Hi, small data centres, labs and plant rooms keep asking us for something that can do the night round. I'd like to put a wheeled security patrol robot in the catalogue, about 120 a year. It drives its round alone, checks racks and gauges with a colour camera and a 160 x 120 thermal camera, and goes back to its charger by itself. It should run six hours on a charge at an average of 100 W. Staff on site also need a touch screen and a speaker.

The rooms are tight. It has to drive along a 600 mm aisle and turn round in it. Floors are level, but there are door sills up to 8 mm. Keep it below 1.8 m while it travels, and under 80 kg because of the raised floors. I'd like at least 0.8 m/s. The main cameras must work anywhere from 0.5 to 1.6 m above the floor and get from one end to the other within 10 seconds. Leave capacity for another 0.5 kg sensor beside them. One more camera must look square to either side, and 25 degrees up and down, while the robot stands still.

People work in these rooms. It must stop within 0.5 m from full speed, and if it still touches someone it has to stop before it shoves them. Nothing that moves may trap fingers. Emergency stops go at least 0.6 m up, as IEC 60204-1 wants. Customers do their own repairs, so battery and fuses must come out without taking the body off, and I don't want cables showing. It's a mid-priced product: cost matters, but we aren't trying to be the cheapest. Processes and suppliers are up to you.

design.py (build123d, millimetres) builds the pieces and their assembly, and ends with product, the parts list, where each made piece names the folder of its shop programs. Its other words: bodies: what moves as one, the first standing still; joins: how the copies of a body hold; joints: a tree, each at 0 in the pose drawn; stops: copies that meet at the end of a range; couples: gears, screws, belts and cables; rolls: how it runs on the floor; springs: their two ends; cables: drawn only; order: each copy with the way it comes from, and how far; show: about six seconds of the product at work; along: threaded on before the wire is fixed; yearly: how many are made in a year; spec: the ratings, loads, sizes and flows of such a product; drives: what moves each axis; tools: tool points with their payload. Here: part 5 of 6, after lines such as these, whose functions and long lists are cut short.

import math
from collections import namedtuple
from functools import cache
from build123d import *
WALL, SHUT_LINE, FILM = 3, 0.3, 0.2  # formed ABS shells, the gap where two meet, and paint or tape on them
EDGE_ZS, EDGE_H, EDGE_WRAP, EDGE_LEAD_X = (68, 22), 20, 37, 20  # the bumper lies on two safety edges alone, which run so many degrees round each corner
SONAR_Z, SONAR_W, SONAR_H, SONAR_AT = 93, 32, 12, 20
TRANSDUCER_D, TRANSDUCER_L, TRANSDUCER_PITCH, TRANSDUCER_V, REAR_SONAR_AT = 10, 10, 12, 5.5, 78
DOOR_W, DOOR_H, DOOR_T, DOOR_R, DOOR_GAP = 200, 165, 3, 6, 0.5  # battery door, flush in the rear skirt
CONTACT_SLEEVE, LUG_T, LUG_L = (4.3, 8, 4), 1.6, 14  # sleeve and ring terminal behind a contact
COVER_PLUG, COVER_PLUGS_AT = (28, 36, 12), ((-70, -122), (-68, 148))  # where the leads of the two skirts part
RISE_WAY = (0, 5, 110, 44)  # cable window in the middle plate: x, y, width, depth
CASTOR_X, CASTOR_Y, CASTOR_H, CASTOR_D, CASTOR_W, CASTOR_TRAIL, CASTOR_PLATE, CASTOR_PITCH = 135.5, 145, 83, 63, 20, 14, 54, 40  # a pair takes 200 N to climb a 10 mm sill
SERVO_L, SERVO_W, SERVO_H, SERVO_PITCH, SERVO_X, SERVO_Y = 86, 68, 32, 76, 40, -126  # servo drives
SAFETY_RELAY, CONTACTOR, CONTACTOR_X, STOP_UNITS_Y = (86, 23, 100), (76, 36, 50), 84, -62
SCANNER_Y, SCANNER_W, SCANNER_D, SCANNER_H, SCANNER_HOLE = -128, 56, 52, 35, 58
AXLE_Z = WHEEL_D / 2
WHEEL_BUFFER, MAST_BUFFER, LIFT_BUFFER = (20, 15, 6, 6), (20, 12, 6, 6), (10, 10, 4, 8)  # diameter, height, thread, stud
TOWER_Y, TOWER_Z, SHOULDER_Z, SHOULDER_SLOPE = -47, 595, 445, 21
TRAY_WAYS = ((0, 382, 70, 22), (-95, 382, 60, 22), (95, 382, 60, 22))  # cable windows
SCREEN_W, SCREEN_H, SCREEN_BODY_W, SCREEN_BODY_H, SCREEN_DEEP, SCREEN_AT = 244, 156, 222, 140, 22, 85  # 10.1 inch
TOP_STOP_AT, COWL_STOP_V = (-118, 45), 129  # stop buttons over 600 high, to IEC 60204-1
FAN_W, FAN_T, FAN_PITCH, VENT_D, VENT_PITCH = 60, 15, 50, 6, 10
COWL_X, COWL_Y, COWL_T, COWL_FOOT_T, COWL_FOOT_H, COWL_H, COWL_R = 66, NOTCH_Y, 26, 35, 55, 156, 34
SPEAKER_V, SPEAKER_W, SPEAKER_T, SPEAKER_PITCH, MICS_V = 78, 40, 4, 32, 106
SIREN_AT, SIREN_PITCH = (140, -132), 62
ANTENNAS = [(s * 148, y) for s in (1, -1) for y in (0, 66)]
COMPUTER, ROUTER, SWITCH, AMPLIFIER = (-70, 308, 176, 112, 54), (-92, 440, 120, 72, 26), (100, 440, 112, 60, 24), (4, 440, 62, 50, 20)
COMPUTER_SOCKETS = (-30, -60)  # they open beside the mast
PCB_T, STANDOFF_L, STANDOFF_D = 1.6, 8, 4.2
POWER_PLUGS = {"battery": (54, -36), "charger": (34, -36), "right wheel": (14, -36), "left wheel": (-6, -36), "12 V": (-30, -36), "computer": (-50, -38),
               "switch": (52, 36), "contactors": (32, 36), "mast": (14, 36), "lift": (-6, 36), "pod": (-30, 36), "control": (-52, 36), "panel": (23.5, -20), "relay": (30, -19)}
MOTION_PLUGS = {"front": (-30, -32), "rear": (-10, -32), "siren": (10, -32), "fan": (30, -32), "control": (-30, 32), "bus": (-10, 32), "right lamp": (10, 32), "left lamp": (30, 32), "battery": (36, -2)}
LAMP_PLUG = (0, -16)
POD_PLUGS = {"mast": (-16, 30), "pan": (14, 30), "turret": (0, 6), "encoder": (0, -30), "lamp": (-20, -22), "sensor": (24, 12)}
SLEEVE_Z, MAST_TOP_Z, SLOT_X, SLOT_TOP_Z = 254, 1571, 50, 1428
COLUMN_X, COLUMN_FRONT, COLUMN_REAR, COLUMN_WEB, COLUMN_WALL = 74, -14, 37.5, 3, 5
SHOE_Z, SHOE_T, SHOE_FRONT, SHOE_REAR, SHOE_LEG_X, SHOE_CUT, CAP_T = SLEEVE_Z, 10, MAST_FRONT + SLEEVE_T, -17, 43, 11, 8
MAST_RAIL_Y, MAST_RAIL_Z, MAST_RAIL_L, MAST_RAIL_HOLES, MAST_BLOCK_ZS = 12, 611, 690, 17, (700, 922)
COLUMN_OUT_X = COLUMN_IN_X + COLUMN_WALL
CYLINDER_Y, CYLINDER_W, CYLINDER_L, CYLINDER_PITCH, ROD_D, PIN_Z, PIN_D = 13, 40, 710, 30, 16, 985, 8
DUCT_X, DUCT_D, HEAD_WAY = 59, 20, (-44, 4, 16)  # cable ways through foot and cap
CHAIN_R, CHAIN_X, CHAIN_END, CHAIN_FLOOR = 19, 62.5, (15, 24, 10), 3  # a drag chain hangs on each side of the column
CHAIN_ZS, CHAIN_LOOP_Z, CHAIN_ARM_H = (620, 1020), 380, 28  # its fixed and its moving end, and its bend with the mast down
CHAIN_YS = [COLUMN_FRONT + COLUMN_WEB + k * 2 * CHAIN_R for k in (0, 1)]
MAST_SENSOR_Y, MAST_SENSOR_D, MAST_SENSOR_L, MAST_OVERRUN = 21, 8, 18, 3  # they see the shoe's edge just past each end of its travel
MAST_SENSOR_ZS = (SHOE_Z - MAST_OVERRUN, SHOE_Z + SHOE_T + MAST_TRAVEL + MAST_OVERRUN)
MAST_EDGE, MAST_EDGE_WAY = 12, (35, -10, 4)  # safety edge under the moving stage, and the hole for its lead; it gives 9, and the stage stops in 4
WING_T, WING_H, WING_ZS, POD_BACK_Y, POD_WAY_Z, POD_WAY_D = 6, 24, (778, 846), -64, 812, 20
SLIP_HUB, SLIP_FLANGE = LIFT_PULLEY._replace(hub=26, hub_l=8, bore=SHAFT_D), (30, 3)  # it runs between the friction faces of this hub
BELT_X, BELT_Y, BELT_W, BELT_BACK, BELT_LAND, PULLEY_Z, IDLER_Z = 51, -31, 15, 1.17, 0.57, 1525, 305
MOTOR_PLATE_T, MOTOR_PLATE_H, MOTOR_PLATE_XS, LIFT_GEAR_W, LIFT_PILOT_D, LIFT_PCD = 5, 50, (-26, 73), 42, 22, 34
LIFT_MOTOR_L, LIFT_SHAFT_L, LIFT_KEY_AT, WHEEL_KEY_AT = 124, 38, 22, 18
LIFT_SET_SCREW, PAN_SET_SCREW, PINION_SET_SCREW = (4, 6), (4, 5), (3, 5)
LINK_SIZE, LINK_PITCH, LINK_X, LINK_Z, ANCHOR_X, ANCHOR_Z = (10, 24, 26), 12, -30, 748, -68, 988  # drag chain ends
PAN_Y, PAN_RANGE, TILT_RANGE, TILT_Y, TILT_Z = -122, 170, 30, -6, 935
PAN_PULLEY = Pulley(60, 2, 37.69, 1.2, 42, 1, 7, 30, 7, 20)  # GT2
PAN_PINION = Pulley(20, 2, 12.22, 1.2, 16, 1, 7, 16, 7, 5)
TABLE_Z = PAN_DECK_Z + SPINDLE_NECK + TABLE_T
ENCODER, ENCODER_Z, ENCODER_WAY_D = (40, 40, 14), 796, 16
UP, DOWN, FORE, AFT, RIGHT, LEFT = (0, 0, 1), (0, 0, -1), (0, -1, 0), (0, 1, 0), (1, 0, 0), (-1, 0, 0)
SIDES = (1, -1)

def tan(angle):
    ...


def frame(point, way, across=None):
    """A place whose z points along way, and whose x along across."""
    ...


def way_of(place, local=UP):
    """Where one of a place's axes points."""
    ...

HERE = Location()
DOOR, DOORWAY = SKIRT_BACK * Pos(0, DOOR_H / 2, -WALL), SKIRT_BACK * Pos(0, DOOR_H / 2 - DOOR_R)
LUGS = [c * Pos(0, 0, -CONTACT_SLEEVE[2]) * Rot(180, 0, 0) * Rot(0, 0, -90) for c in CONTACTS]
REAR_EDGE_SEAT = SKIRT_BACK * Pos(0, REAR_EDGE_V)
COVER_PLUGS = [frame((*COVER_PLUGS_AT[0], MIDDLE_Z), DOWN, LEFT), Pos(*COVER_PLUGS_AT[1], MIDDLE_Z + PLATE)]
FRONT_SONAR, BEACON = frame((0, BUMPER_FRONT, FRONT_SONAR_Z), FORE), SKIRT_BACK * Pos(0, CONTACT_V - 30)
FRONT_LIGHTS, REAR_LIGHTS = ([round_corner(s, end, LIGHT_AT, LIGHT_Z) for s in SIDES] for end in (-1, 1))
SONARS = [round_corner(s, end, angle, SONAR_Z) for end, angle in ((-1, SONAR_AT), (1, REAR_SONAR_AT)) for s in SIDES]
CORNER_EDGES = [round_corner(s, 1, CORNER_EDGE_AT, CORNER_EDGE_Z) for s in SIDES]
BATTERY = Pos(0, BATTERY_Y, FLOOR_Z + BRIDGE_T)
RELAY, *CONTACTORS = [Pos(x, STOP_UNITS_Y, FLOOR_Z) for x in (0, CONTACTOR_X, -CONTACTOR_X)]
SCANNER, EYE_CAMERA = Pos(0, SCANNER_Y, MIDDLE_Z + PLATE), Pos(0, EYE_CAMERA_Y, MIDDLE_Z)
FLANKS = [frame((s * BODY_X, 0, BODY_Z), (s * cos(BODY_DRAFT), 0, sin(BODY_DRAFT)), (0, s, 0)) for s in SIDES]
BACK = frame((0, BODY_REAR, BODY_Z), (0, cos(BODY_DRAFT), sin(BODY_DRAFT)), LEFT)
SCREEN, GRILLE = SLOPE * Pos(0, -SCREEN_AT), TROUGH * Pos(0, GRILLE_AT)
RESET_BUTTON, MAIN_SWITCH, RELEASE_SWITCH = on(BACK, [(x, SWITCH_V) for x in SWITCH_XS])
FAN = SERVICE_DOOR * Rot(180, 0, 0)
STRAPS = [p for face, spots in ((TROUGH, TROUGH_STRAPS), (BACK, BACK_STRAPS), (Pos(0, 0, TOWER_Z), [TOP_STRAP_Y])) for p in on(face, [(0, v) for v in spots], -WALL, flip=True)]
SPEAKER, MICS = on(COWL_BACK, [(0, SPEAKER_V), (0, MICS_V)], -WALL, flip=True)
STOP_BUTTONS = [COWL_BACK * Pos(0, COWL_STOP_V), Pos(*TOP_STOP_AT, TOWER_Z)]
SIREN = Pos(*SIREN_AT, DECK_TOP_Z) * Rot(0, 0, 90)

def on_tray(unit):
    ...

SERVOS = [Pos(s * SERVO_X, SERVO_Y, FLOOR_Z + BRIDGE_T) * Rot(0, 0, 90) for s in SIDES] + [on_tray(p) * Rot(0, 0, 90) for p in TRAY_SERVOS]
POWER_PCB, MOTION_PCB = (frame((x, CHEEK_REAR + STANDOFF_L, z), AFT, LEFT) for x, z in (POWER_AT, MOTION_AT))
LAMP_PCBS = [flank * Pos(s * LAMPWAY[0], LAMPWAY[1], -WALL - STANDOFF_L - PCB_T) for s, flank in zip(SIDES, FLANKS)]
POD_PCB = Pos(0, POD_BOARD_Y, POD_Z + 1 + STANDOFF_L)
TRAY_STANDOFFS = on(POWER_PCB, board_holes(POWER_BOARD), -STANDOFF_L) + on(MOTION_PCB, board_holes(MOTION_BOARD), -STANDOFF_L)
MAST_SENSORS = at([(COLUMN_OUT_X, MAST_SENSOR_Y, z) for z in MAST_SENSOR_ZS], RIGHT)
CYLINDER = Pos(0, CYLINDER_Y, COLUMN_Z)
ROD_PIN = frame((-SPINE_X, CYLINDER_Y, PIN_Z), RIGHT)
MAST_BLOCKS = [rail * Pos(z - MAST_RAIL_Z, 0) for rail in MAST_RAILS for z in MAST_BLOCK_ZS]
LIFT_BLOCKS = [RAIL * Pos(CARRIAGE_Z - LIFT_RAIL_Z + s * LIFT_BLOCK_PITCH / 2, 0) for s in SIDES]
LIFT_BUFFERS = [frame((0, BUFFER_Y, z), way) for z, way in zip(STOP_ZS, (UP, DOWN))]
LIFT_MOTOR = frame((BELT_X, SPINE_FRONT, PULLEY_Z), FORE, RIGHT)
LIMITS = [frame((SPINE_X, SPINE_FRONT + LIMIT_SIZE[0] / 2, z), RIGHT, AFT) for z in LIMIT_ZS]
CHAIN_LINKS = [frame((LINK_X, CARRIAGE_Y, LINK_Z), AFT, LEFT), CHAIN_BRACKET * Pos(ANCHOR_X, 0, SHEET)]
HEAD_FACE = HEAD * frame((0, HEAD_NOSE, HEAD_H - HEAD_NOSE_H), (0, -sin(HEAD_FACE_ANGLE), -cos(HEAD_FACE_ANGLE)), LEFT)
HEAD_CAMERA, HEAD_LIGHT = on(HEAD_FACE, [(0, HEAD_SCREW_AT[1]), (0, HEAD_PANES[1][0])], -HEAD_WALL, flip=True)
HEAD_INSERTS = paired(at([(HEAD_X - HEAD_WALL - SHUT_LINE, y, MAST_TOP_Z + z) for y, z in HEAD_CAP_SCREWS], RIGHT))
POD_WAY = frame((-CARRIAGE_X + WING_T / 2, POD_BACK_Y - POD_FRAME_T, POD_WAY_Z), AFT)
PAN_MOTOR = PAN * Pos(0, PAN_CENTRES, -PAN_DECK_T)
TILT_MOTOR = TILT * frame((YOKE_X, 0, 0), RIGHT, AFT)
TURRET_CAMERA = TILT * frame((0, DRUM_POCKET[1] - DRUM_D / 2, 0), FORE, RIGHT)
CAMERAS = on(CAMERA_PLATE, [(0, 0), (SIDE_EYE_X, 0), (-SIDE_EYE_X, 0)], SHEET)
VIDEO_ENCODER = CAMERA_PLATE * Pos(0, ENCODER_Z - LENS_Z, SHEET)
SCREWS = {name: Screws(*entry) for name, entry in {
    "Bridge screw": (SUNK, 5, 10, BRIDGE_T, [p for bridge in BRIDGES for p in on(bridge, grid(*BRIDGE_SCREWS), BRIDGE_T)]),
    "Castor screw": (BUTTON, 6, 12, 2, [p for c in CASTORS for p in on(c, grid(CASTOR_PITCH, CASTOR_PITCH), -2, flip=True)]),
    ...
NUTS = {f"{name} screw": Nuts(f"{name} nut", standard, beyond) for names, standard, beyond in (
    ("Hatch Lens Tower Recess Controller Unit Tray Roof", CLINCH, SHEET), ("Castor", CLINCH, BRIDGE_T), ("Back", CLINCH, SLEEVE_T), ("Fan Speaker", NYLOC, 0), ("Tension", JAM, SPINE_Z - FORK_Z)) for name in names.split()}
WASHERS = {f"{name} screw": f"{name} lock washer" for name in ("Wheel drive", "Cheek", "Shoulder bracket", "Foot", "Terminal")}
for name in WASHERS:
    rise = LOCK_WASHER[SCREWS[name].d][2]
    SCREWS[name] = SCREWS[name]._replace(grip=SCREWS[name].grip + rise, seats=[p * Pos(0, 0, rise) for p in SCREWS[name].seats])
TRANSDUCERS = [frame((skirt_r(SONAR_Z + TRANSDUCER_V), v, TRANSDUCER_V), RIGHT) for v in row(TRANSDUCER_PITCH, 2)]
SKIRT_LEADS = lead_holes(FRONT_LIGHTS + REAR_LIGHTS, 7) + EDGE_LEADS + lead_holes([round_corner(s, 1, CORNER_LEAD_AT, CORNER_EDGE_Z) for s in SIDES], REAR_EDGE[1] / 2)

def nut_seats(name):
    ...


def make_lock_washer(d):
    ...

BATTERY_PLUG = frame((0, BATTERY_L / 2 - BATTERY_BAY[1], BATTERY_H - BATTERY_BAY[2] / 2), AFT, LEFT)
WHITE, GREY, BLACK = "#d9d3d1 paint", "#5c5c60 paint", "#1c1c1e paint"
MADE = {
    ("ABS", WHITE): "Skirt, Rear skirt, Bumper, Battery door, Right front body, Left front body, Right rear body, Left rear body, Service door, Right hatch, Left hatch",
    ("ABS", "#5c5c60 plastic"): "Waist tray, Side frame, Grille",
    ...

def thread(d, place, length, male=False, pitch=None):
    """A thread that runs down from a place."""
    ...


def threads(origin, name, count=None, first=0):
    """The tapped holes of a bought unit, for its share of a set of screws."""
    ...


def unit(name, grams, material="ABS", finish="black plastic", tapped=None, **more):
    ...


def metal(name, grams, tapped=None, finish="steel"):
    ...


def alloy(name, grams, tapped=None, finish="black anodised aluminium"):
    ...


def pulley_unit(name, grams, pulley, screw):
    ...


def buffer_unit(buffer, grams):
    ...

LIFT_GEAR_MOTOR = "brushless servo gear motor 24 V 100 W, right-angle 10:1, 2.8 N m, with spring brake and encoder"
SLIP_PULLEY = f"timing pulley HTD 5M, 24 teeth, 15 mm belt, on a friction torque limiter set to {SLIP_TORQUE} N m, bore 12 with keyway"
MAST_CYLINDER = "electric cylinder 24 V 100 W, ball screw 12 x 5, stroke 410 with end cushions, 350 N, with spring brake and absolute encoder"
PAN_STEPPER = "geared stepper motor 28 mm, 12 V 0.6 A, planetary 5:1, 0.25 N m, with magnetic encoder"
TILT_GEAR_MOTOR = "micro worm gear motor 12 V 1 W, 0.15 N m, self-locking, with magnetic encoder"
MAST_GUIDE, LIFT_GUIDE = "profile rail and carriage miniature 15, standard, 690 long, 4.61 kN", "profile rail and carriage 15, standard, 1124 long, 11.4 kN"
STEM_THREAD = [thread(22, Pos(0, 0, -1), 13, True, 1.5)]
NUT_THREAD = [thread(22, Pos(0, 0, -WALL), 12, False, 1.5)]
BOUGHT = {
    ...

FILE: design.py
    "Rear light": unit("flexible LED strip in a PVC diffuser, amber, 12 V 1 W", 4, "PVC", "#ffc04d plastic"),
    "Sonar": unit("ultrasonic range sensor with two 10 mm transducers in a bezel 32 x 12, 5 V 0.1 W, 2 m", 5, finish="#8a8280 plastic"),
    "Deck grommet": unit("push-in cable grommet for a 20 mm hole", 1.1, "rubber", "black rubber"),
    "Pod grommet": unit("push-in cable grommet for a 20 mm hole and a 3 mm wall, with a sleeve 5.5 long behind it", 1.5, "rubber", "black rubber"),
    "Sensor grommet": unit("push-in membrane grommet for a 12 mm hole and a 3 mm wall", 0.4, "rubber", "black rubber"),
    "Encoder grommet": unit("push-in cable grommet for a 16 mm hole and a 2 mm wall", 0.5, "rubber", "black rubber"),
    "Standoff": {"bought": "STANDOFF M3x8"},
    "Insert": {"bought": "INSERT M3x4"},
    "Computer": alloy("fanless box computer 24 V 25 W, wide-range input, with CAN and Ethernet", 1200),
    "Router": alloy("5G router 12 V 6 W", 280),
    "Network hub": alloy("Ethernet hub, 5 ports, 12 V 3 W", 190),
    "Amplifier": alloy("USB audio amplifier 12 V 3 W", 60),
    "Screen": unit("touch screen 10.1 inch, panel mount, 12 V 6 W", 750, tapped=threads(SCREEN, "Screen screw")),
    "Stop button": unit("emergency stop button 22 mm, 40 mm head, twist release", 30, "PA6", "#c8201c plastic", STEM_THREAD),
    "Stop contact block": unit("short contact block 2 NC, 24 V 3 A, with clamp nut M22 x 1.5", 14, "PA6", tapped=NUT_THREAD),
    "Main switch": unit("knob and stem of a battery isolator, 22 mm", 26, "PA6", tapped=STEM_THREAD),
    "Isolator": unit("battery isolator 48 V 100 A, two M6 studs, with clamp nut M22 x 1.5", 120, "PA6", tapped=NUT_THREAD),
    "Reset button": unit("push button head 22 mm, flush", 16, "PA6", "#2456a8 plastic", STEM_THREAD),
    "Brake release switch": unit("key switch head 22 mm, spring return to off, key comes out at off only", 30, "PA6", tapped=STEM_THREAD),
    "Contact block": unit("contact block 1 NO + 1 NC, 24 V 6 A, with clamp nut M22 x 1.5", 35, "PA6", tapped=NUT_THREAD),
    "Fan": unit("axial fan 60 x 60 x 15, 12 V 1.5 W, 28 m3/h", 32),
    "Siren": unit("piezo siren 12 V 2 W, 105 dB", 45),
    "Antenna": unit("self-adhesive 5G antenna 50 x 24", 4),
    "Speaker": metal("loudspeaker 40 x 40, 4 ohm, 3 W", 45, finish="blackened steel"),
    "Microphone array": unit("array of four microphones, USB 5 V 0.5 W", 7),
    "Foot dowel": {"bought": "ISO2338 6x16"},
    "Mast buffer": buffer_unit(MAST_BUFFER, 9),
    "Mast sensor": metal("inductive proximity sensor M8 x 1, 18 long, with lock nut, 24 V, 2 mm on all metals, normally closed", 8, [thread(MAST_SENSOR_D, HERE, COLUMN_WALL, True, 1)], "nickel"),
    "Mast chain end": unit("end link of a drag chain 10 x 15, R19", 2.5, "PA6", tapped=[thread(3, Pos(0, s * LINK_PITCH / 2, CHAIN_FLOOR), CHAIN_FLOOR) for s in SIDES]),
    "Mast safety edge": unit("safety edge as a foam pad cut to outline, 156 x 88 x 12, switches at 15 N, gives 9, 24 V, two channels, normally closed", 25, "foam", "black rubber"),
    "Glide pad": unit("self-adhesive nylon glide pad 30 x 14 x 1.5", 0.7, "PA6", "black plastic"),
    "Mast cylinder": alloy(MAST_CYLINDER, 2700, threads(CYLINDER, "Cylinder screw")),
    "Mast cylinder rod": metal(MAST_CYLINDER, 480),
    "Rod pin": metal("clevis pin 8 x 58 with a groove for an E-clip", 25),
    "Rod pin clip": {"bought": "DIN6799 6"},
    "Mast rail": metal(MAST_GUIDE, 730),
    "Mast block": metal(MAST_GUIDE, 59, threads(MAST_BLOCKS[0], "Mast block screw", 4)),
    "Lift rail": metal(LIFT_GUIDE, 1630),
    "Lift block": metal(LIFT_GUIDE, 180, threads(LIFT_BLOCKS[0], "Carriage screw", 4)),
    "Brush strip": alloy("self-adhesive strip brush 28 x 2, 1170 long, nylon bristles in an aluminium holder", 95, finish=BLACK),
    "Pile seal": unit("self-adhesive pile seal 4 x 2.5, 1158 long", 3, "felt", "black felt"),
    "Slit seal": unit("self-adhesive felt strip 22 x 1.5, 350 long", 3, "felt", "black felt"),
    "Lift buffer": buffer_unit(LIFT_BUFFER, 3),
    "Limit sensor": unit("inductive proximity sensor 26 x 8 x 7, 24 V, 2.5 mm, normally closed", 6),
    "Clamp plate": alloy("belt clamp plate for HTD 5M, 15 wide, 62 long", 22, finish="aluminium"),
    "Lift motor": alloy(LIFT_GEAR_MOTOR, 1150, threads(LIFT_MOTOR, "Lift motor screw")),
    "Lift motor shaft": metal(LIFT_GEAR_MOTOR, 38),
    "Lift pulley": alloy(SLIP_PULLEY, 35, finish="aluminium"),
    "Slip hub": {**pulley_unit(SLIP_PULLEY, 85, SLIP_HUB, LIFT_SET_SCREW), "material": "steel", "finish": "blackened steel"},
    "Lift set screw": {"bought": "ISO4026 M4x6"},
    "Idler pin": {"bought": "ISO2338 8x32"},
    "Idler pulley": alloy("idler pulley HTD 5M, 24 teeth, 15 mm belt, for two 608 bearings", 38, finish="aluminium"),
    "Idler bearing outer": {"bought": "BEARING 608"},
    "Idler bearing inner": {"bought": "BEARING 608"},
    "Idler spacer": metal("spacer ring 8.2 x 12 x 1.6", 0.8),
    "Idler sleeve": metal("spacer sleeve 8.2 x 12 x 6", 2.8),
    "Lift belt": unit("timing belt HTD 5M, 15 wide, open, 2560 long, steel cord", 150, "rubber", "black rubber", flexible=True),
    "Chain end": unit("end link of a drag chain 10 x 26, R19", 4, "PA6", tapped=threads(CHAIN_LINKS[0], "Chain link screw")),
    "Head camera": alloy("stereo depth camera 100 x 26 x 12, Ethernet, 12 V 3 W", 55, threads(HEAD_CAMERA, "Head camera screw")),
    "Head light": unit("infrared LED light bar 12 V 2 W", 14),
    "Camera glass": unit("glass window 36 x 2, coated", 5, "glass", "#20242a plastic"),
    "Thermal window": unit("germanium window 14 x 2", 1.6, "glass", "#4a4650 plastic"),
    "Lamp glass": unit("glass window 14 x 2", 0.8, "glass", "clear"),
    "Main camera": unit("camera module 1080p, USB 5 V 1.5 W", 48, tapped=threads(CAMERAS[0], "Camera screw", 2)),
    "Thermal camera": unit("thermal camera module 160 x 120, USB 5 V 0.5 W", 12, tapped=threads(CAMERAS[1], "Camera screw", 2, 2)),
    "Fill lamp": alloy("LED spot module 12 V 1 W", 14, threads(CAMERAS[2], "Camera screw", 2, 4)),
    "Video encoder": alloy("single-board computer 40 x 40 in a heat-sink case, with three USB hosts and Ethernet, 12 V 2 W", 34),
    "Pan bearing outer": {"bought": "BEARING 6903"},
    "Pan bearing inner": {"bought": "BEARING 6903"},
    "Pan circlip": metal("shaft circlip DIN 471 17 x 1, groove 16.2 x 1.1", 0.8, finish="blackened steel"),
    "Pan motor": metal(PAN_STEPPER, 200, threads(PAN_MOTOR, "Pan motor screw"), "blackened steel"),
    "Pan motor shaft": metal(PAN_STEPPER, 5),
    "Pan pulley": pulley_unit("timing pulley GT2, 60 teeth, 6 mm belt, bore 20", 26, PAN_PULLEY, PAN_SET_SCREW),
    "Pan set screw": {"bought": "ISO4026 M4x5"},
    "Pan pinion": pulley_unit("timing pulley GT2, 20 teeth, 6 mm belt, bore 5", 6, PAN_PINION, PINION_SET_SCREW),
    "Pinion set screw": {"bought": "ISO4026 M3x5"},
    "Pan belt": unit("timing belt GT2, 158 long, 6 wide", 1.5, "rubber", "black rubber", flexible=True),
    "Pan stop post": {"bought": "ISO2338 5x28"},
    "Pan stop pin": {"bought": "ISO2338 3x8"},
    "Tilt motor": metal(TILT_GEAR_MOTOR, 18, threads(TILT_MOTOR, "Tilt motor screw")),
    "Tilt motor shaft": metal(TILT_GEAR_MOTOR, 1),
    "Turret camera": unit("camera module 12 x 12, 1080p, USB 5 V 1 W", 3),
}


def copies(names, *numbers):
    """Copies by their pieces' names: those with the numbers given, or else the first, or every screw of a set."""
    every = lambda name: range(1, len(SCREWS[name].seats) + 1) if name in SCREWS else (1,)
    return [f"{name}-{n}" for name in names.split(", ") for n in numbers or every(name)]


def share(k, count):
    """The numbers of the kth of several equal lots."""
    return range(count * (k - 1) + 1, count * k + 1)


def join(how, first, second):
    """Each of the first copies with its partner, or all with one."""
    return [[a, second[k * len(second) // len(first)], how] for k, a in enumerate(first)]


def put(names, way=None, travel=0):
    return {"put": names, "from": list(way), "travel": travel} if way else {"put": names}


def place_group(name, way, travel):
    return put(["@" + name], way, travel)


def lower_in(name, drop, way, travel):
    """A group that comes in from the side, a little high, and is then let down."""
    return {"put": ["@" + name], "path": [[0, 0, drop], [travel * v for v in way]]}


def group(name, *steps):
    return {"group": name, "steps": [s for step in steps for s in (step if isinstance(step, list) else [step])]}


def drive_in(name, numbers=None, travel=0):
    """A set of screws, one step for each way that they point."""
    screws, ways = SCREWS[name], {}
    for k, seat in enumerate(screws.seats, 1):
        if numbers is None or k in numbers:
            ways.setdefault(way_of(seat), []).append(f"{name}-{k}")
    under = [put(copies(WASHERS[name], *share(1, len(screws.seats))), way_of(screws.seats[0]), 5)] if name in WASHERS else []
    return under + [put(names, way, travel or screws.length + 2) for way, names in ways.items()]


def nuts_on(name, numbers=None):
    """The nuts of a set of screws, one step for each way that they face."""
    ways = {}
    for k, seat in enumerate(nut_seats(name), 1):
        if numbers is None or k in numbers:
            ways.setdefault(way_of(seat), []).append(f"{NUTS[name].name}-{k}")
    return [put(names, way, 9) for way, names in ways.items()]


def every_nut(name):
    return copies(NUTS[name].name, *share(1, len(SCREWS[name].seats)))


def half_of(name, k):
    """The numbers of a set's screws on the right, or on the left."""
    return share(k, len(SCREWS[name].seats) // 2)


def point(place, *local):
    return [round(v, 2) for v in (place * Pos(local or (0, 0, 0))).position]


def hinge(name, on_body, place, axis, span=None, **more):
    return {"name": name, "type": "hinge", "on": on_body, "moves": name, "at": point(place), "axis": list(axis), **({"range": [-span, span]} if span else {}), **more}


HANDS = (("right", 1, RIGHT, LEFT), ("left", 2, LEFT, RIGHT))  # name, number, outward, inward
CHEEK_SCREWS = ("Hatch screw", "Lens screw", "Tower screw", "Tray screw")
CASTOR_ENDS = ((1, (1, 3)), (2, (2, 4)))  # each bridge, and its posts and castors
POD_POSTS = share(3, 4)
HEAD_SET, POD_SET = range(3, 7), range(7, 11)  # the inserts' numbers
FRONT_STRAPS, REAR_STRAPS = range(1, 4), range(4, 8)
TRAY_POSTS = [POD_POSTS[-1] + k for k in share(1, len(TRAY_STANDOFFS))]


def drive_unit(hand, k, out, inward):
    bearings = share(k, 2)
    rings = lambda n: copies("Wheel bearing outer, Wheel bearing inner", n)
    return [
        group(f"{hand} hub", put(copies("Axle", k)), put(copies("Bearing housing", k), inward, 45), put(rings(bearings[1]), inward, 40), put(copies("Bearing spacer", k), inward, 30), put(rings(bearings[0]), inward, 20), put(copies("Axle circlip", k), inward, 10)),
        group(f"{hand} motor", put(copies("Wheel motor, Wheel motor shaft", k)), put(copies("Key", k), AFT, 10)),
        group(f"{hand} tyred wheel", put(copies("Wheel centre", k)), put(copies("Tyre", k), inward, 35)),
        group(f"{hand} drive", put(copies("Wheel carrier", k)), put(copies("Ball bush", *share(k, 2)), UP, 65), put(copies("Spring seat", k), UP, 20), drive_in("Seat screw", [k]),
              place_group(f"{hand} motor", inward, 40), place_group(f"{hand} hub", out, 35), drive_in("Hub screw", share(k, 4)),
              place_group(f"{hand} tyred wheel", out, 40), drive_in("Wheel screw", share(k, 4))),
    ]


def cheek(hand, k, out, inward):
    flank = way_of(FLANKS[k - 1])
    return group(f"{hand} cheek", put(copies(f"{hand.title()} cheek")), [step for name in CHEEK_SCREWS for step in nuts_on(name, half_of(name, k))],
                 put(copies("Standoff", *share(k, 4)), flank, 10), put(copies("Lamp board", k), inward, 10), drive_in("Lamp board screw", share(k, 4)))


def bonded(name, straps):
    """A body shell from its two halves."""
    return [put(copies(f"Right {name}")), put(copies(f"Left {name}"), LEFT, 20), *[put(copies("Seam strap", k), way_of(STRAPS[k - 1]), 10) for k in straps]]


def round_corners(name, places, numbers=(1, 2)):
    return [put(copies(name, k), way_of(places[k - 1], RIGHT), 15) for k in numbers]


ORDER = [
    put(copies("Bottom plate")), put(copies("Guide shaft", 1, 2, 3, 4) + copies("Droop pad", 1, 2), UP, 15),
    *[group(f"bridge {k}", put(copies("Castor bridge", k)), nuts_on("Castor screw", [s for n in ends for s in share(n, 4)]), put(copies("Post", *ends), UP, 10), drive_in("Post screw", ends),
            [put(copies("Castor plate, Castor fork, Castor wheel", n), DOWN, 30) for n in ends], drive_in("Castor screw", [s for n in ends for s in share(n, 4)], CASTOR_H)) for k, ends in CASTOR_ENDS],
    place_group("bridge 1", UP, 40), place_group("bridge 2", UP, 40), *drive_in("Bridge screw"),
    *[step for hand in HANDS for step in (*drive_unit(*hand), place_group(f"{hand[0]} drive", UP, 200))],
    put(copies("Servo drive", 1, 2), UP, 40), *drive_in("Wheel drive screw"),
    put(copies("Safety relay") + copies("Contactor", 1, 2), UP, 110), *drive_in("Stop unit screw"),
    group("chock", put(copies("Battery chock")), put(copies("Battery cushion"), AFT, 10)), place_group("chock", AFT, 25), *drive_in("Chock screw"),
    put(copies("Wheel spring", 1, 2), UP, 100),
    group("middle plate", put(copies("Middle plate")), put(copies("Riser", 1, 2, 3, 4), UP, 10), drive_in("Riser screw"), put(copies("Spring guide", 1, 2), DOWN, 10), drive_in("Guide screw"), put(copies("Wheel buffer", 1, 2), DOWN, 10),
          put(copies("Battery cushion", 2, 3) + copies("Cover plug", 1), DOWN, 10), put(copies("Cover plug", 2), UP, 10),
          put(copies("Laser scanner"), UP, 10), drive_in("Scanner screw"), put(copies("Obstacle camera"), DOWN, 10), drive_in("Obstacle camera screw")),
    place_group("middle plate", UP, 80), *drive_in("Middle plate screw"),
    put(copies("Battery"), AFT, 175), put(copies("Battery keeper"), AFT, 20), *drive_in("Keeper screw"),
    group("deck", put(copies("Deck")), put(copies("Foot dowel", 1, 2), UP, 10), put(copies("Deck grommet", 1, 2, 3), DOWN, 10), put(copies("Waist tray"), DOWN, 20), drive_in("Waist screw")),
    place_group("deck", UP, 40), *drive_in("Deck screw"),

    group("channel", put(copies("Column")), put(copies("Mast sensor", 1, 2), RIGHT, 15), put(copies("Mast chain end", 1, 2), AFT, 10), drive_in("Fixed end screw"),
          [put(copies("Glide pad", k + 2) + copies("Slit seal", k), out, 10) for _, k, out, _ in HANDS]),
    group("column", put(copies("Mast foot")), put(copies("Mast buffer", 1, 2), UP, 10), put(copies("Mast cylinder, Mast cylinder rod"), UP, 20), drive_in("Cylinder screw"), place_group("channel", AFT, 70), drive_in("Column screw")),
    place_group("column", UP, 30), *drive_in("Foot screw"),
    group("lift motor", put(copies("Lift motor, Lift motor shaft")), put(copies("Motor plate"), FORE, 40), drive_in("Lift motor screw"), put(copies("Key", 3), RIGHT, 10), put(copies("Lift pulley, Slip hub"), FORE, 40), put(copies("Lift set screw"), UP, 12)),
    group("idler pulley", put(copies("Idler pulley")), put(copies("Idler bearing outer, Idler bearing inner", 1), FORE, 10), put(copies("Idler sleeve"), AFT, 15),
          put(copies("Idler bearing outer, Idler bearing inner", 2), AFT, 10), put(copies("Idler spacer", 1), FORE, 5), put(copies("Idler spacer", 2), AFT, 5)),
    group("idler", put(copies("Idler fork")), place_group("idler pulley", UP, 40), put(copies("Idler pin"), FORE, 35)),
    *[group(f"stop {k}", put(copies("Stop block", k)), put(copies("Lift buffer", k), way_of(p), 12)) for k, p in enumerate(LIFT_BUFFERS, 1)],
    group("carriage", put(copies("Carriage")), put(copies("Glide pad", 1, 2), FORE, 25), put(copies("Belt clamp"), AFT, 10), drive_in("Clamp screw"), put(copies("Chain end", 1), AFT, 10), drive_in("Chain link screw")),
    group("anchor", put(copies("Chain bracket")), put(copies("Chain end", 2), FORE, 10), drive_in("Chain anchor screw")),
    *[group(f"chain arm {k}", put(copies("Chain arm", k)), put(copies("Mast chain end", k + 2), AFT, 10), drive_in("Moving end screw", share(k, 2))) for k in (1, 2)],
    group("spine", put(copies("Spine")), [put(copies("Mast rail", k), out, 15) for _, k, out, _ in HANDS], drive_in("Mast rail screw"),
          put(copies("Mast block", 2, 4), UP, 60), put(copies("Mast block", 1, 3), DOWN, 460),
          put(copies("Lift rail"), FORE, 20), drive_in("Lift rail screw"), put(copies("Lift block", 2), DOWN, 490), put(copies("Lift block", 1), UP, 660),
          put(copies("Mast shoe"), DOWN, 10), drive_in("Shoe screw"), put(copies("Mast safety edge"), DOWN, 15), nuts_on("Tension screw"), place_group("stop 1", FORE, 45), place_group("stop 2", FORE, 45), drive_in("Stop block screw"),
          put(copies("Limit sensor", 1, 2), RIGHT, 10), drive_in("Limit switch screw"), [place_group(f"chain arm {k}", out, 10) for _, k, out, _ in HANDS], drive_in("Chain arm screw"),
          place_group("anchor", LEFT, 30), drive_in("Chain bracket screw"),
          place_group("lift motor", FORE, 60), drive_in("Motor plate screw"), place_group("idler", FORE, 40), place_group("carriage", FORE, 40), drive_in("Carriage screw"),
          {"put": copies("Lift belt"), "in_place": "threaded"}, drive_in("Tension screw"), put(copies("Clamp plate"), RIGHT, 10), drive_in("Belt screw"),
          put(copies("Mast cap"), UP, 10), drive_in("Mast cap screw")),
    lower_in("spine", MAST_EDGE - 1, FORE, 80), put(copies("Block shim", 1, 2, 3, 4), FORE, 45), *drive_in("Mast block screw"), put(copies("Rod pin"), LEFT, 65), put(copies("Rod pin clip"), way_of(ROD_PIN, LEFT), 12),
    group("strip", put(copies("Centre strip")), [put(copies("Pile seal", k), out, 10) for _, k, out, _ in HANDS]),
    place_group("strip", FORE, 20), *drive_in("Strip screw"),
    group("back", put(copies("Mast back")), nuts_on("Back screw")),
    group("left sleeve", put(copies("Left mast sleeve")), put(copies("Brush strip", 2), AFT, 10), place_group("back", FORE, 10), drive_in("Back screw", half_of("Back screw", 2))),
    group("right sleeve", put(copies("Right mast sleeve")), put(copies("Brush strip", 1), AFT, 10)),
    lower_in("left sleeve", 60, LEFT, 110), lower_in("right sleeve", 60, RIGHT, 140),
    *drive_in("Sleeve foot screw"), *drive_in("Sleeve screw"), *drive_in("Sleeve front screw"), *drive_in("Back screw", half_of("Back screw", 1)),
    group("head", put(copies("Head shell")), put(copies("Head window, Light window"), way_of(HEAD_FACE), 10), put(copies("Head camera"), AFT, 200), drive_in("Head camera screw"), put(copies("Head light"), AFT, 200)),
    place_group("head", UP, 40), *drive_in("Head screw"),
    group("head cap", put(copies("Head cap")), [put(copies("Insert", k), way_of(p), 10) for k, p in zip(HEAD_SET, HEAD_INSERTS)]),
    place_group("head cap", AFT, 70), *drive_in("Head cap screw"),

    group("spindle", put(copies("Pan spindle")), put(copies("Pan stop pin"), UP, 10), put(copies("Pan pulley"), DOWN, 40), put(copies("Pan set screw"), FORE, 10)),
    group("drum", put(copies("Camera drum")), put(copies("Turret camera"), FORE, 20)),
    group("yoke", put(copies("Tilt yoke")), put(copies("Tilt motor, Tilt motor shaft"), LEFT, 20), drive_in("Tilt motor screw")),
    group("pan", put(copies("Pan deck")), put(copies("Pan stop post"), UP, 10), [put(copies("Pan bearing outer, Pan bearing inner", k), UP, 20) for k in (1, 2)],
          put(copies("Pan motor, Pan motor shaft"), DOWN, 30), drive_in("Pan motor screw"), put(copies("Pan pinion"), UP, 20), put(copies("Pinion set screw"), FORE, 8),
          place_group("spindle", UP, 45), put(copies("Pan circlip"), DOWN, 10),
          {"put": copies("Pan belt"), "in_place": "threaded"},  # it is endless, and goes in hanging on spindle and pinion
          place_group("yoke", UP, 10), drive_in("Yoke screw"), place_group("drum", RIGHT, 15), put(copies("Turret hood"), UP, 70), drive_in("Hood screw")),
    group("pod", put(copies("Pod frame")), put(copies("Pod grommet"), FORE, 10), put(copies("Sensor grommet"), DOWN, 10), put(copies("Standoff", *POD_POSTS), DOWN, 10), put(copies("Pod board"), UP, 10), drive_in("Pod board screw"),
          place_group("pan", FORE, 30), drive_in("Pan deck screw")),
    place_group("pod", FORE, 30), *drive_in("Pod screw"),
    group("cameras", put(copies("Camera plate")), put(copies("Encoder grommet"), AFT, 10), nuts_on("Roof screw"), put(copies("Main camera, Thermal camera, Fill lamp, Video encoder"), FORE, 10), drive_in("Camera screw")),
    place_group("cameras", FORE, 20), *drive_in("Camera plate screw"),
    group("pod shell", put(copies("Pod shell")), put(copies("Insert", *POD_SET), DOWN, 10), put(copies("Pod band"), FORE, 125), put(copies("Camera glass, Thermal window, Lamp glass"), FORE, 10)),
    place_group("pod shell", UP, 230), *drive_in("Pod shell screw"), *drive_in("Roof screw", travel=50),

    put(copies("Siren"), UP, 10), *drive_in("Siren screw"),
    *[step for hand in HANDS for step in (cheek(*hand), place_group(f"{hand[0]} cheek", UP, 20))], *drive_in("Cheek screw"),
    group("tray", put(copies("Tray")), nuts_on("Controller screw"), nuts_on("Unit screw"), put(copies("Standoff", *TRAY_POSTS), FORE, 10), put(copies("Power board, Motion board"), AFT, 10), drive_in("Tray board screw"),
          put(copies("Servo drive", 3, 4) + copies("Computer, Router, Network hub, Amplifier"), FORE, 10), drive_in("Controller screw"), drive_in("Unit screw")),
    place_group("tray", AFT, 90), *drive_in("Tray screw"),
    *[group(f"{hand} panel", put(copies(f"{hand.title()} tower panel")), put(copies("Slit seal", k + 2), inward, 10)) for hand, k, _, inward in HANDS],
    place_group("right panel", FORE, 60), place_group("left panel", FORE, 60), *drive_in("Tower screw"),
    *[group(f"{hand} bracket", put(copies(f"{hand.title()} shoulder bracket")), nuts_on("Recess screw", half_of("Recess screw", k))) for hand, k, _, _ in HANDS],
    place_group("right bracket", UP, 10), place_group("left bracket", UP, 10), *drive_in("Shoulder bracket screw"),
    group("front body", bonded("front body", FRONT_STRAPS), put(copies("Grille"), way_of(GRILLE), 10)),
    place_group("front body", FORE, 170), *drive_in("Recess screw"),
    group("cowl", put(copies("Cowl")), put(copies("Insert", 1, 2), DOWN, 10), put(copies("Speaker, Microphone array"), FORE, 30), drive_in("Speaker screw"), nuts_on("Speaker screw"),
          put(copies("Stop button", 1), AFT, 20), put(copies("Stop contact block", 1), FORE, 30)),
    group("rear body", bonded("rear body", REAR_STRAPS), put(copies("Antenna", 1, 2, 3, 4), DOWN, 10), place_group("cowl", UP, 10), drive_in("Cowl screw"), put(copies("Screen"), way_of(SCREEN), 30), drive_in("Screen screw"),
          put(copies("Stop button", 2), UP, 20), put(copies("Stop contact block", 2), DOWN, 20), put(copies("Main switch, Reset button, Brake release switch"), way_of(BACK), 20),
          put(copies("Isolator") + copies("Contact block", 1, 2), way_of(BACK, DOWN), 20), put(copies("Nut strip", 3, 4), FORE, 10), drive_in("Nut strip screw", share(2, 4))),
    place_group("rear body", AFT, 250),
    *[put(copies(name, k) if name else copies(f"{hand.title()} hatch"), way_of(FLANKS[k - 1]), 15) for hand, k, _, _ in HANDS for name in ("Side frame", "Lamp lens", None)],
    *drive_in("Hatch screw"), *drive_in("Lens screw"),

    group("bumper", put(copies("Bumper")), put(copies("Front sonar") + copies("Bumper stud", 1, 2), AFT, 10), put(copies("Safety edge, Lower safety edge"), AFT, 20)),
    group("skirt", put(copies("Skirt")), put(copies("Visor"), FORE, 60), put(copies("Top cover"), UP, 10), place_group("bumper", FORE, 110), put(copies("Bumper washer", 1, 2), AFT, 5), drive_in("Bumper screw"),
          round_corners("Front light", FRONT_LIGHTS), round_corners("Sonar", SONARS)),
    place_group("skirt", FORE, 330), *drive_in("Skirt screw"),
    group("rear skirt", put(copies("Rear skirt")), put(copies("Nut strip", 1, 2), FORE, 10), drive_in("Nut strip screw", share(1, 4)), put(copies("Rear top cover"), UP, 10),
          round_corners("Rear light", REAR_LIGHTS), round_corners("Sonar", SONARS, (3, 4)), round_corners("Corner safety edge", CORNER_EDGES)),
    place_group("rear skirt", AFT, 100), *drive_in("Rear skirt screw"),
    group("door", put(copies("Battery door")), put(copies("Dock receiver"), way_of(DOOR, DOWN), 10), put(copies("Charging contact", 1, 2) + copies("Rear safety edge"), way_of(DOOR), 10), drive_in("Contact screw"),
          put(copies("Contact sleeve", 1, 2), way_of(DOOR, DOWN), 10), put(copies("Contact lug", 1, 2), way_of(DOOR, DOWN), 10), drive_in("Terminal screw")),
    place_group("door", way_of(DOOR), 30), *drive_in("Door screw", share(1, 4)),
    # All leads are plugged into the boards through the service door's opening
    group("service door", put(copies("Service door")), put(copies("Fan"), way_of(FAN), 10), drive_in("Fan screw"), nuts_on("Fan screw")),
    place_group("service door", way_of(BACK), 30), *drive_in("Door screw", share(2, 4)),
]


def lead(d, *route):
    """A cable along corner points, bent round each to three diameters, or to the radius after the point's z. A name in the route says which body carries the points after it."""
    stops, radii, body = [], [], "base"
    for item in route:
        if isinstance(item, str):
            body = item
        else:
            stops.append((body, Vector(*item[:3])))
            radii.append(item[3] if len(item) > 3 else 3.3 * d)
    runs = [b[1] - a[1] for a, b in zip(stops, stops[1:])]
    room = [run.length * (0.9 if k in (0, len(runs) - 1) else 0.49) for k, run in enumerate(runs)]
    through = [(*stops[0], runs[0])]
    for k, (before, after) in enumerate(zip(runs, runs[1:]), 1):
        body, corner = stops[k]
        reach = min(max(radii[k] * tan(before.get_angle(after) / 2), 2), room[k - 1], room[k])
        through += [(body, corner - before.normalized() * reach, before), (body, corner + after.normalized() * reach, after)]
    through.append((*stops[-1], runs[-1]))
    return {"d": d, "finish": "black rubber", "through": [[b, [round(v, 2) for v in p], [round(v, 4) for v in way.normalized()]] for b, p, way in through]}


def into(place, u=0, v=0, height=0, clear_by=24):
    """The last two points of a lead that plugs in square to a face."""
    return [point(place, u, v, height + clear_by), point(place, u, v, height)]


def out_of(*args, **more):
    return into(*args, **more)[::-1]


def power(name, clear_by=38):
    return into(POWER_PCB, *POWER_PLUGS[name], PCB_T, clear_by)


def motion(name):
    return into(MOTION_PCB, *MOTION_PLUGS[name], PCB_T, 26)


def pod(name):
    return out_of(POD_PCB, *POD_PLUGS[name], PCB_T, 22)


def case_socket(place, size, side, clear_by=30):
    return into(place, side * (size[0] - 20) / 4, -size[1] / 4, size[2] - 5, clear_by)


def drive_socket(k, side, clear_by=30):
    """Supply, bus and inputs are on side 1, the motor on side -1."""
    return case_socket(SERVOS[k], (SERVO_L, SERVO_W, SERVO_H), side, clear_by)


def unit_socket(box, side, clear_by=36):
    return case_socket(on_tray(box), box[2:], side, clear_by)


def computer(k):
    return into(on_tray(COMPUTER), COMPUTER_SOCKETS[k], -COMPUTER[3] / 4, COMPUTER[4] - 5, 50)


def cover_plug(k, side, clear_by=18):
    """Side -1 of the front one and side 1 of the rear one take the leads of their skirt."""
    return into(COVER_PLUGS[k] * frame((0, side * COVER_PLUG[1] / 2, COVER_PLUG[2] / 2), (0, side, 0)), 0, 0, 1, clear_by)


def waist(x, y=161):
    """From the middle plate's top, up through the deck, and back under the tray."""
    return [(x, 112, 195), (x, 112, 234), (x, y, 234)]


def rise(x):
    """From the chassis, up through the middle plate."""
    return [(x, RISE_WAY[1], 150), (x, RISE_WAY[1], 195)]


def sink(x, z=195):
    """From the tray's front, down through the deck, and forward between the sleeve's aprons."""
    return [(x, 95, 244), (x, 95, z), (x, 30, z)]


def through_tray(x, y=57):
    """From the tray's front to its back."""
    return [(x, y, TRAY_WAYS[0][1]), (x, 150, TRAY_WAYS[0][1])]


def duct(side, lane):
    """To the mast's foot, and up beside the column; lanes 0 to 3 lie side by side."""
    y = MAST_RAIL_Y - 6 + 2.2 * lane
    return [*sink(side * (40 + 2.5 * lane), 208), (side * (DUCT_X - 3), y, 208), (side * (DUCT_X - 3), y, 250), (side * (COLUMN_OUT_X + 2.5), y, 280)]


def mast_chain(side, lane, layer, aside=0):
    """A flat cable, 2 thick, in one of the three layers of a mast chain: it rolls on 8 to 10 times its thickness."""
    x, fixed, step = side * CHAIN_X + aside, CHAIN_YS[0] + (CHAIN_END[2] + CHAIN_FLOOR) / 2, 2.2 * layer
    near, far, low, over = fixed + step, fixed + 2 * CHAIN_R - step, CHAIN_LOOP_Z + step, CHAIN_ZS[0] + 28
    up = duct(side, lane)
    loop = [(x, near, low, CHAIN_R), (x, far, low, CHAIN_R + 3)]
    return [*up, (*up[-1][:2], over), (x, near, over), *loop, "mast", (x, far, CHAIN_ZS[1] - 30), (x, far, CHAIN_ZS[1] + 36)]


def pod_chain(layer):
    """On from the left mast chain, through the pod's chain and the left slot."""
    y, z = -31.5 + 3.5 * layer, POD_WAY_Z + 4 * layer
    x = POD_WAY.position.X
    return [(ANCHOR_X, y, CHAIN_ZS[1] + 36), (ANCHOR_X, y, 486, CHAIN_R), "lift", (LINK_X, y, 486, CHAIN_R), (LINK_X, y, LINK_Z + 20), (x, y, z), (x, -98, z)]


def from_skirt(k):
    """Out of one of the skirt's lead holes."""
    return [point(SKIRT_LEADS[k]), point(SKIRT_LEADS[k], 0, 0, -13)]


def relay_socket(side, clear_by):
    return case_socket(RELAY, SAFETY_RELAY, side, clear_by)


def from_sonar(k):
    return [point(SONARS[k] * TRANSDUCERS[0], 0, 0, -TRANSDUCER_L - out) for out in (0, 12)]

LIFT_PLUG = (BELT_X, 9, PULLEY_Z - LIFT_GEAR_W / 2 - LIFT_MOTOR_L - 1)
ENCODER_PLUG = into(VIDEO_ENCODER * Rot(180, 0, 0), 0, 0, -6, 22)
# Service loops, long enough to plug each skirt in before it slides home
FRONT_LOOP = [(100, -160, 120), (100, -104, 120), (-100, -104, 120), (-100, -165, 135), *cover_plug(0, -1, 24)]
REAR_LOOP = [(84, 172, 186), (84, 146, 186), (-30, 146, 186), (-30, 185, 186), *cover_plug(1, 1)]

# Supply rails
#   25.6 V, 20 A fuse: battery > power board > isolator. The dock's 29.2 V 5 A come in ahead of the isolator, through a 7.5 A fuse and diodes:
#     a flat or switched-off robot charges, and the rear contacts are dead off the dock.
#   24 V drives, 12 A (23 A for a second): two contactors in series > power board > four servo drives. There a resistor first charges
#     their capacitors, and relay K1, on a timer that every stop resets, bridges it half a second later.
#   24 V computer, 1 A, behind a 3 A fuse. 24 V for the safety relay, 0.3 A, and ahead of the isolator for the brake release, 0.5 A, each behind a resettable fuse.
#   12 V 5 A, converter on the power board, 4.8 A with all on and an added sensor, in four branches, each behind a resettable fuse: 3.5 A to the hub's terminals, and from there to
#     router, screen, scanner, amplifier and head (0.5 mm2); 2 A to the motion board; 1.1 A to the pod; 1.1 A to the pan and tilt motors, through relay K2,
#     which drops with the drives' rail. On the motion board each light, lamp, siren and fan has a 0.35 A fuse of its own, and each skirt's lights a resistor
#     that holds a short to 2.5 A until that trips.
#   5 V 2 A, a converter each on the motion board (controller; behind a 0.35 A fuse, sonars and docking receiver) and the pod board (controller).
#   No two sockets on a board are alike unless exchanging their leads does no harm.
# Charge
#   The battery's BMS counts the charge, and reports it with current and temperature on CAN. The motion board reads the dock's voltage ahead of the diodes.
# Stops
#   Both contacts of each stop button go to the safety relay, which drops both contactors: all six drives lose power, and the spring brakes close.
#     It stays off until the reset button is pressed, and only starts if both contactors' mirror contacts have closed. The motion board reads the drives' rail.
#   The safety edges (two behind the bumper, three at the rear, one under the mast stage) go to the safety relay on two channels. Any of them takes the torque off all
#     four servo drives, and their brakes close. Two seconds later the relay frees them again, but holds the limit input of that edge's direction open, to back off.
#   The wheel brakes give 0.8 to 1.1 m/s2 after 30 ms, and the drives brake at 1 m/s2. With the mast raised the robot only creeps.
#     Scanner, obstacle camera and, for glass, the front sonar slow it to 0.07 m/s from 0.7 m ahead of anything.
#     It backs at 0.03 m/s, and swings its corners no faster near anything. Every drive stops by itself when the bus's heartbeat fails.
#   The pod lift is limited by its slip hub, and can be pushed up by hand against the shut brake. Drive 4 stops at the current of slipping, and homes again.
#   While its key is held, the brake release opens the stop loop, and feeds the wheel brakes through the release inputs of drives 1 and 2.
# Drivers and inputs
#   Wheel motors: servo drives 1 and 2. Mast cylinder: drive 3, which also reads the two mast sensors. Lift motor: drive 4, which also reads the two limit sensors.
#     A hybrid cable carries phases (20 A peak), brake and encoder to each fixed motor; the lift has one flat cable for phases and brake, and one for its signals.
#   CAN, ended on the motion board and the pod board: battery > motion board > computer > drives 1, 2, 3 and 4 > pod board.
#   Pan stepper, tilt motor, their encoders and the fill lamp: pod board. Pan and tilt are homed against their stops.
#   An added sensor gets 12 V 0.3 A and CAN from a free plug on the pod board.
#   Lamps, lights, siren and fan: low-side switches on the motion board. Five sonars and the docking receiver: its inputs.
#   Scanner, head camera and video encoder: Ethernet, through the hub. Main, thermal and turret cameras: the encoder, by USB.
#   Obstacle camera, screen, and the amplifier with speaker and microphones: the computer, by USB.
CABLES = [
    # Supply and stop circuit
    *[lead(4.5, point(BATTERY * BATTERY_PLUG, -x, 0, 1), (x, 178, 155), (x, 178, 193), *waist(x - 9), *power("battery")) for x in (-3, 3)],
    lead(3, point(BATTERY * BATTERY_PLUG, 12, 0, 1), (-12, 178, 155), (-12, 178, 193), *waist(-20, 150), (-110, 150, 250), *motion("battery")),
    *[lead(4.5, point(MAIN_SWITCH, 11 * s, -33, -27), *power("switch", 34)) for s in SIDES],
    *[lead(3, point(lug, LUG_L, 0, 2.2), (lug.position.X, 194.5, 186), *REAR_LOOP) for lug in LUGS],
    lead(4, *cover_plug(1, -1, 22)[::-1], (-56, 107, 234), (-10, 150, 234), (11, 161, 240), *power("charger")),
    *[lead(4.5, *case_socket(c, CONTACTOR, s, 75)[::-1], *rise(x), *waist(x), *power("contactors")) for c, s, x in zip(CONTACTORS, SIDES, (8, 3))],
    lead(4.5, *case_socket(CONTACTORS[0], CONTACTOR, -1, 65)[::-1], *case_socket(CONTACTORS[1], CONTACTOR, 1, 65)),
    *[lead(3, *relay_socket(s, 22)[::-1], *case_socket(c, CONTACTOR, -s, 72)) for c, s in zip(CONTACTORS, SIDES)],
    lead(5, *relay_socket(1, 32)[::-1], *rise(15), *waist(15), *power("relay")),
    lead(3, *relay_socket(-1, 22)[::-1], *drive_socket(1, 1, 86)),  # safe torque off, limits and brake release
    lead(3, *relay_socket(-1, 32)[::-1], *rise(-10), *sink(-10)[::-1], (50, 60, 268), *drive_socket(2, 1)),  # safe torque off and limit
    lead(3, point(STOP_BUTTONS[0], -15, 0, -16), (32, 58, TOWER_Z + COWL_STOP_V), (32, 60, 640), (0, COWL_Y + 17, 620), (0, COWL_Y + 17, 560), (135, 70, 530), (135, 126, 515), (135, 156, 300), *power("panel", 32)),
    lead(3, point(STOP_BUTTONS[1], 0, 0, -WALL - 17), (*TOP_STOP_AT, 545), (-135, 126, 515), (-135, 160, 362), (-40, 160, 362), *power("panel", 32)),
    *[lead(3, point(b, 0, -17, -26), (b.position.X, 157, 356), *power("panel", 32)) for b in (RESET_BUTTON, RELEASE_SWITCH)],
    lead(4, *power("control", 28)[::-1], (60, 152, 356), (-20, 150, 356), *motion("control")),
    lead(4, *power("12 V", 28)[::-1], (88, 152, 382), (88, 59, 382), *unit_socket(SWITCH, -1)),
    lead(3, *power("computer", 28)[::-1], (124, 150, 300), (124, 150, 366), (-78, 150, 366), *through_tray(-100, 15)[::-1], *computer(0)),
    # Drives
    lead(6, *drive_socket(0, 1, 89)[::-1], *rise(31), *waist(31), *power("right wheel")),
    lead(6, *drive_socket(1, 1, 89)[::-1], *rise(44), *waist(44), *power("left wheel")),
    *[lead(6, *drive_socket(k, -1, 45)[::-1], (s * 45, -104, 98), (s * 45, -66, AXLE_Z), f"{hand} carrier", (s * 46, -44, AXLE_Z), (s * 46, -29.5, AXLE_Z)) for k, s, hand in ((0, 1, "right"), (1, -1, "left"))],
    *[lead(6, *drive_socket(k, 1)[::-1], (x, 57, TRAY_WAYS[0][1]), (x, 132, TRAY_WAYS[0][1]), (x - 12, 152, 364), *power(name, 30)) for k, x, name in ((2, 22, "mast"), (3, 105, "lift"))],
    lead(6, *drive_socket(2, -1)[::-1], (30, 57, 256), (22, 95, 250), (22, 95, 200), (0, CYLINDER_Y, 200), point(CYLINDER, 0, 0, 8)),
    lead(2, point(MAST_SENSORS[0], 0, 0, MAST_SENSOR_L - COLUMN_WALL), (70, MAST_SENSOR_Y, MAST_SENSOR_ZS[0]), (70, MAST_SENSOR_Y, 268), (62, 6, 268), (62, 12, 238), (62, 12, 204), *sink(37, 204)[::-1], (60, 52, 270), *drive_socket(2, 1, 35)),
    lead(2, point(MAST_SENSORS[1], 0, 0, MAST_SENSOR_L - COLUMN_WALL), (70, MAST_SENSOR_Y, MAST_SENSOR_ZS[1]), (70, 12.6, 635), (COLUMN_OUT_X + 2.5, 12.6, 600), *duct(1, 3)[::-1], (62, 52, 270), *drive_socket(2, 1, 35)),
    *[lead(2, *drive_socket(3, -1)[::-1], (100, 70, 250), *mast_chain(1, lane, lane - 1), (BELT_X, 9, 1330), LIFT_PLUG) for lane in (0, 1)],
    lead(2, "mast", point(LIMITS[0], 0, 13, 3.5), (31.5, -11, 1060), (44, -6, 1120), (44, -6, 1340), LIFT_PLUG),
    lead(2, "mast", point(LIMITS[1], 0, -13, 3.5), (31.5, -11, 1320), (46, 4, 1320), LIFT_PLUG),
    # Safety edges: each to the safety relay
    *[lead(3, *from_skirt(k), (EDGE_LEAD_X + 6, -178, 120), *FRONT_LOOP) for k in (4, 5)],
    lead(3, *cover_plug(0, 1, 22)[::-1], *relay_socket(-1, 36)),
    lead(2, *out_of(REAR_EDGE_SEAT, clear_by=-10), (12, 194, 110), (12, 193.5, 186), *REAR_LOOP),
    *[lead(2, *from_skirt(k), (s * 118, 191.5, 110), (s * 118, 195, 165), (s * 118, 195, 187), *REAR_LOOP) for k, s in enumerate(SIDES, 6)],
    lead(2, *cover_plug(1, -1, 50)[::-1], (-44, 50, 190), *rise(-44)[::-1], *relay_socket(-1, 24)),
    lead(2, *relay_socket(1, 24)[::-1], *rise(50), *mast_chain(1, 2, 1)[3:], (41, -10, CHAIN_ZS[1] + 36), (41, -10, 325), (*MAST_EDGE_WAY[:2], 300), (*MAST_EDGE_WAY[:2], SHOE_Z)),
    lead(3, *drive_socket(1, 1, 24)[::-1], *drive_socket(0, 1, 24)),
    # CAN
    lead(3, *motion("bus")[::-1], *through_tray(-90, 15)[::-1], *computer(0)),
    lead(3, *computer(0)[::-1], (-100, 15, 244), (-90, 72, 244), *sink(-34), *rise(-34)[::-1], *drive_socket(0, 1, 80)),
    lead(3, *drive_socket(0, 1, 32)[::-1], *drive_socket(1, 1, 32)),
    lead(3, *drive_socket(1, 1, 80)[::-1], *rise(-16), *sink(-16)[::-1], (50, 60, 262), *drive_socket(2, 1)),
    lead(3, *drive_socket(2, 1)[::-1], *drive_socket(3, 1)),
    lead(2, *drive_socket(3, 1)[::-1], (100, 66, 256), (0, 80, 246), *mast_chain(-1, 2, 1, 3), *pod_chain(1), *pod("mast")[::-1]),
    # Head and pod
    lead(2, *power("pod", 24)[::-1], (70, 148, 382), (20, 148, 382), (20, 52, 382), (20, 52, 252), *mast_chain(-1, 3, 1, -2), *pod_chain(0), *pod("mast")[::-1]),
    lead(2, *unit_socket(SWITCH, -1)[::-1], (-36, 50, 400), (-36, 50, 250), *mast_chain(-1, 1, 0), *pod_chain(-1), (-14, -128, 800), *ENCODER_PLUG),
    lead(2, *unit_socket(SWITCH, -1)[::-1], (-30, 50, 400), (-30, 50, 250), *mast_chain(-1, 0, -1), (*HEAD_WAY[:2], 1130), (*HEAD_WAY[:2], MAST_TOP_Z + 42), (0, -100, MAST_TOP_Z + 50), *into(HEAD_CAMERA, -30, 4, 12, 9)),
    lead(2, "mast", point(HEAD_LIGHT, 0, 0, 8), point(HEAD_LIGHT, 0, 0, 22), point(HEAD_CAMERA, 0, 4, 18), point(HEAD_CAMERA, 0, 4, 12)),
    lead(3, "lift", *pod("pan"), *into(PAN_MOTOR, 3, 0, -71, -17)),
    lead(2, "lift", *pod("encoder"), point(VIDEO_ENCODER, 0, -ENCODER[1] / 2 - 1, ENCODER[2] / 2)),
    lead(2, "lift", *pod("lamp"), point(CAMERAS[2], 0, -40, -14), *into(CAMERAS[2] * Rot(180, 0, 0), clear_by=14)),
    *[lead(2, "lift", *out_of(c * Rot(180, 0, 0), clear_by=16), *ENCODER_PLUG) for c in CAMERAS[:2]],
    lead(2, "lift", pod("turret")[0], (0, PAN_Y, 800), "pan", (0, PAN_Y, TABLE_Z + 12), (-4, PAN_Y - 19, TABLE_Z + 12), (-18, PAN_Y - 18, TABLE_Z + 13), point(TILT_MOTOR, -6, -28, -5)),
    lead(1.5, "lift", *ENCODER_PLUG[::-1], (2.5, PAN_Y, 815), "pan", (2.5, PAN_Y, TABLE_Z + 10), (3, PAN_Y + 22, TABLE_Z + 20), (3, PAN_Y + 22, TILT_Z - 4), "tilt", (3, PAN_Y + 12, TILT_Z - 4), point(TURRET_CAMERA, 3, -4, 0)),
    # Network, screen and sound
    lead(4, *computer(1)[::-1], (-130, 15, 396), (-92, 56, 396), (40, 56, 396), *unit_socket(SWITCH, -1)),
    lead(4, *unit_socket(ROUTER, 1)[::-1], *unit_socket(SWITCH, -1)),
    lead(3, *unit_socket(AMPLIFIER, -1)[::-1], (-96, 60, 404), (-124, 15, 390), *computer(1)),
    lead(3, *unit_socket(AMPLIFIER, -1, 44)[::-1], *unit_socket(SWITCH, -1, 40)),
    lead(4, *out_of(SCREEN * Pos(60, 0, -SCREEN_DEEP - 1) * Rot(180, 0, 0), clear_by=48), (-112, 56, 470), (-136, 15, 400), *computer(1)),
    lead(3, *out_of(SCREEN * Pos(60, 0, -SCREEN_DEEP - 1) * Rot(180, 0, 0), clear_by=48), (77, 66, 486), *unit_socket(SWITCH, -1)),
    *[lead(2, (x, y, TOWER_Z - WALL - 2), (x, y, 560), (x * 0.7, 66, 540), *unit_socket(ROUTER, -1)) for x, y in ANTENNAS],
    *[lead(2, (6 * s, 57, TOWER_Z + SPEAKER_V - 15), (6 * s, 57, 635), (4 * s, COWL_Y + 14, 615), (4 * s, COWL_Y + 14, 480), *[(x + 5 * s, y, z) for x, y, z in unit_socket(AMPLIFIER, 1)]) for s in SIDES],
    lead(2, *out_of(MICS, 28, 0, 5, 10), (-28, 53, 640), (0, 53, 630), (0, COWL_Y + 11, 606), (0, COWL_Y + 11, 500), (-10, 52, 480), *unit_socket(AMPLIFIER, -1)),
    lead(4, point(SCANNER, 0, SCANNER_W / 2 + 1, 7), (0, -30, 189), *sink(-24, 203)[::-1], (-24, 52, 250), (-24, 52, 390), (60, 56, 404), *unit_socket(SWITCH, 1)),
    lead(4, point(EYE_CAMERA, 0, 13.5, -12.5), (0, -100, 163.5), (-28, RISE_WAY[1], 163.5), (-28, RISE_WAY[1], 195), *sink(-28)[::-1], (-100, 76, 238), (-130, 15, 240), *computer(1)),
    # Lights, sonars and receivers: from each skirt to its cover plug, and on to the motion board
    *[lead(2, *from_skirt(k), (s * 170, -147, 150), (s * 120, -168, 130), *FRONT_LOOP) for k, s in enumerate(SIDES)],
    *[lead(2, *from_sonar(k), (s * 130, -166, 114), *FRONT_LOOP) for k, s in enumerate(SIDES)],
    lead(2, *out_of(FRONT_SONAR, 0, 0, -TRANSDUCER_L, -24), (0, -178, 120), *FRONT_LOOP),
    lead(5, *cover_plug(0, 1, 45)[::-1], (-50, RISE_WAY[1], 156), (-50, RISE_WAY[1], 195), *waist(-50, 150), *motion("front")),
    *[lead(2, *from_skirt(k), (s * 120, 180, 186), *REAR_LOOP) for k, s in enumerate(SIDES, 2)],
    *[lead(2, *from_sonar(k), *[point(SONARS[k], r, 0, z - SONAR_Z) for r, z in ((77, 160), (77, 188), (55, 188))], *REAR_LOOP) for k in (2, 3)],
    lead(2, point(BEACON, -5, 0, -DOOR_T - 1), (18, 195, 128), (18, 194, 186), *REAR_LOOP),
    lead(4, *cover_plug(1, -1, 22)[::-1], (-66, 107, 234), (-72, 150, 234), *motion("rear")),
    lead(2, point(SIREN, 0, 22, 8), (110, SIREN_AT[1], 236), (120, -60, 236), (126, 100, 234), (126, 138, 234), (-92, 146, 244), *motion("siren")),
    lead(2, point(FAN, 0, 26, FAN_T), (0, 157, 283), (60, 166, 254), (-112, 166, 254), *motion("fan")),
    *[lead(3, *out_of(pcb, *LAMP_PLUG, 0, -12), (s * 140, 70, 400), *through_tray(s * 112, 70), *motion(f"{hand} lamp")) for pcb, s, hand in zip(LAMP_PCBS, SIDES, ("right", "left"))],
]

product = {
    "name": "Wheeled security patrol robot",
    "yearly": 120,
    "pieces": {
        **{name: {"folder": name.lower().replace(" ", "_"), "material": material, "finish": finish} for (material, finish), names in MADE.items() for name in names.split(", ")},
        **BOUGHT,
        **{name: {"bought": f"{s.standard} M{s.d}x{s.length}"} for name, s in SCREWS.items()},
        **{nut.name: {"bought": f"{nut.standard} M{SCREWS[name].d}"} for name, nut in NUTS.items()},
        **{washer: metal(f"serrated lock washer DIN 9250 for M{SCREWS[name].d}", round(0.00785 * make_lock_washer(SCREWS[name].d).volume, 2), finish="blackened steel") for name, washer in WASHERS.items()},
    },
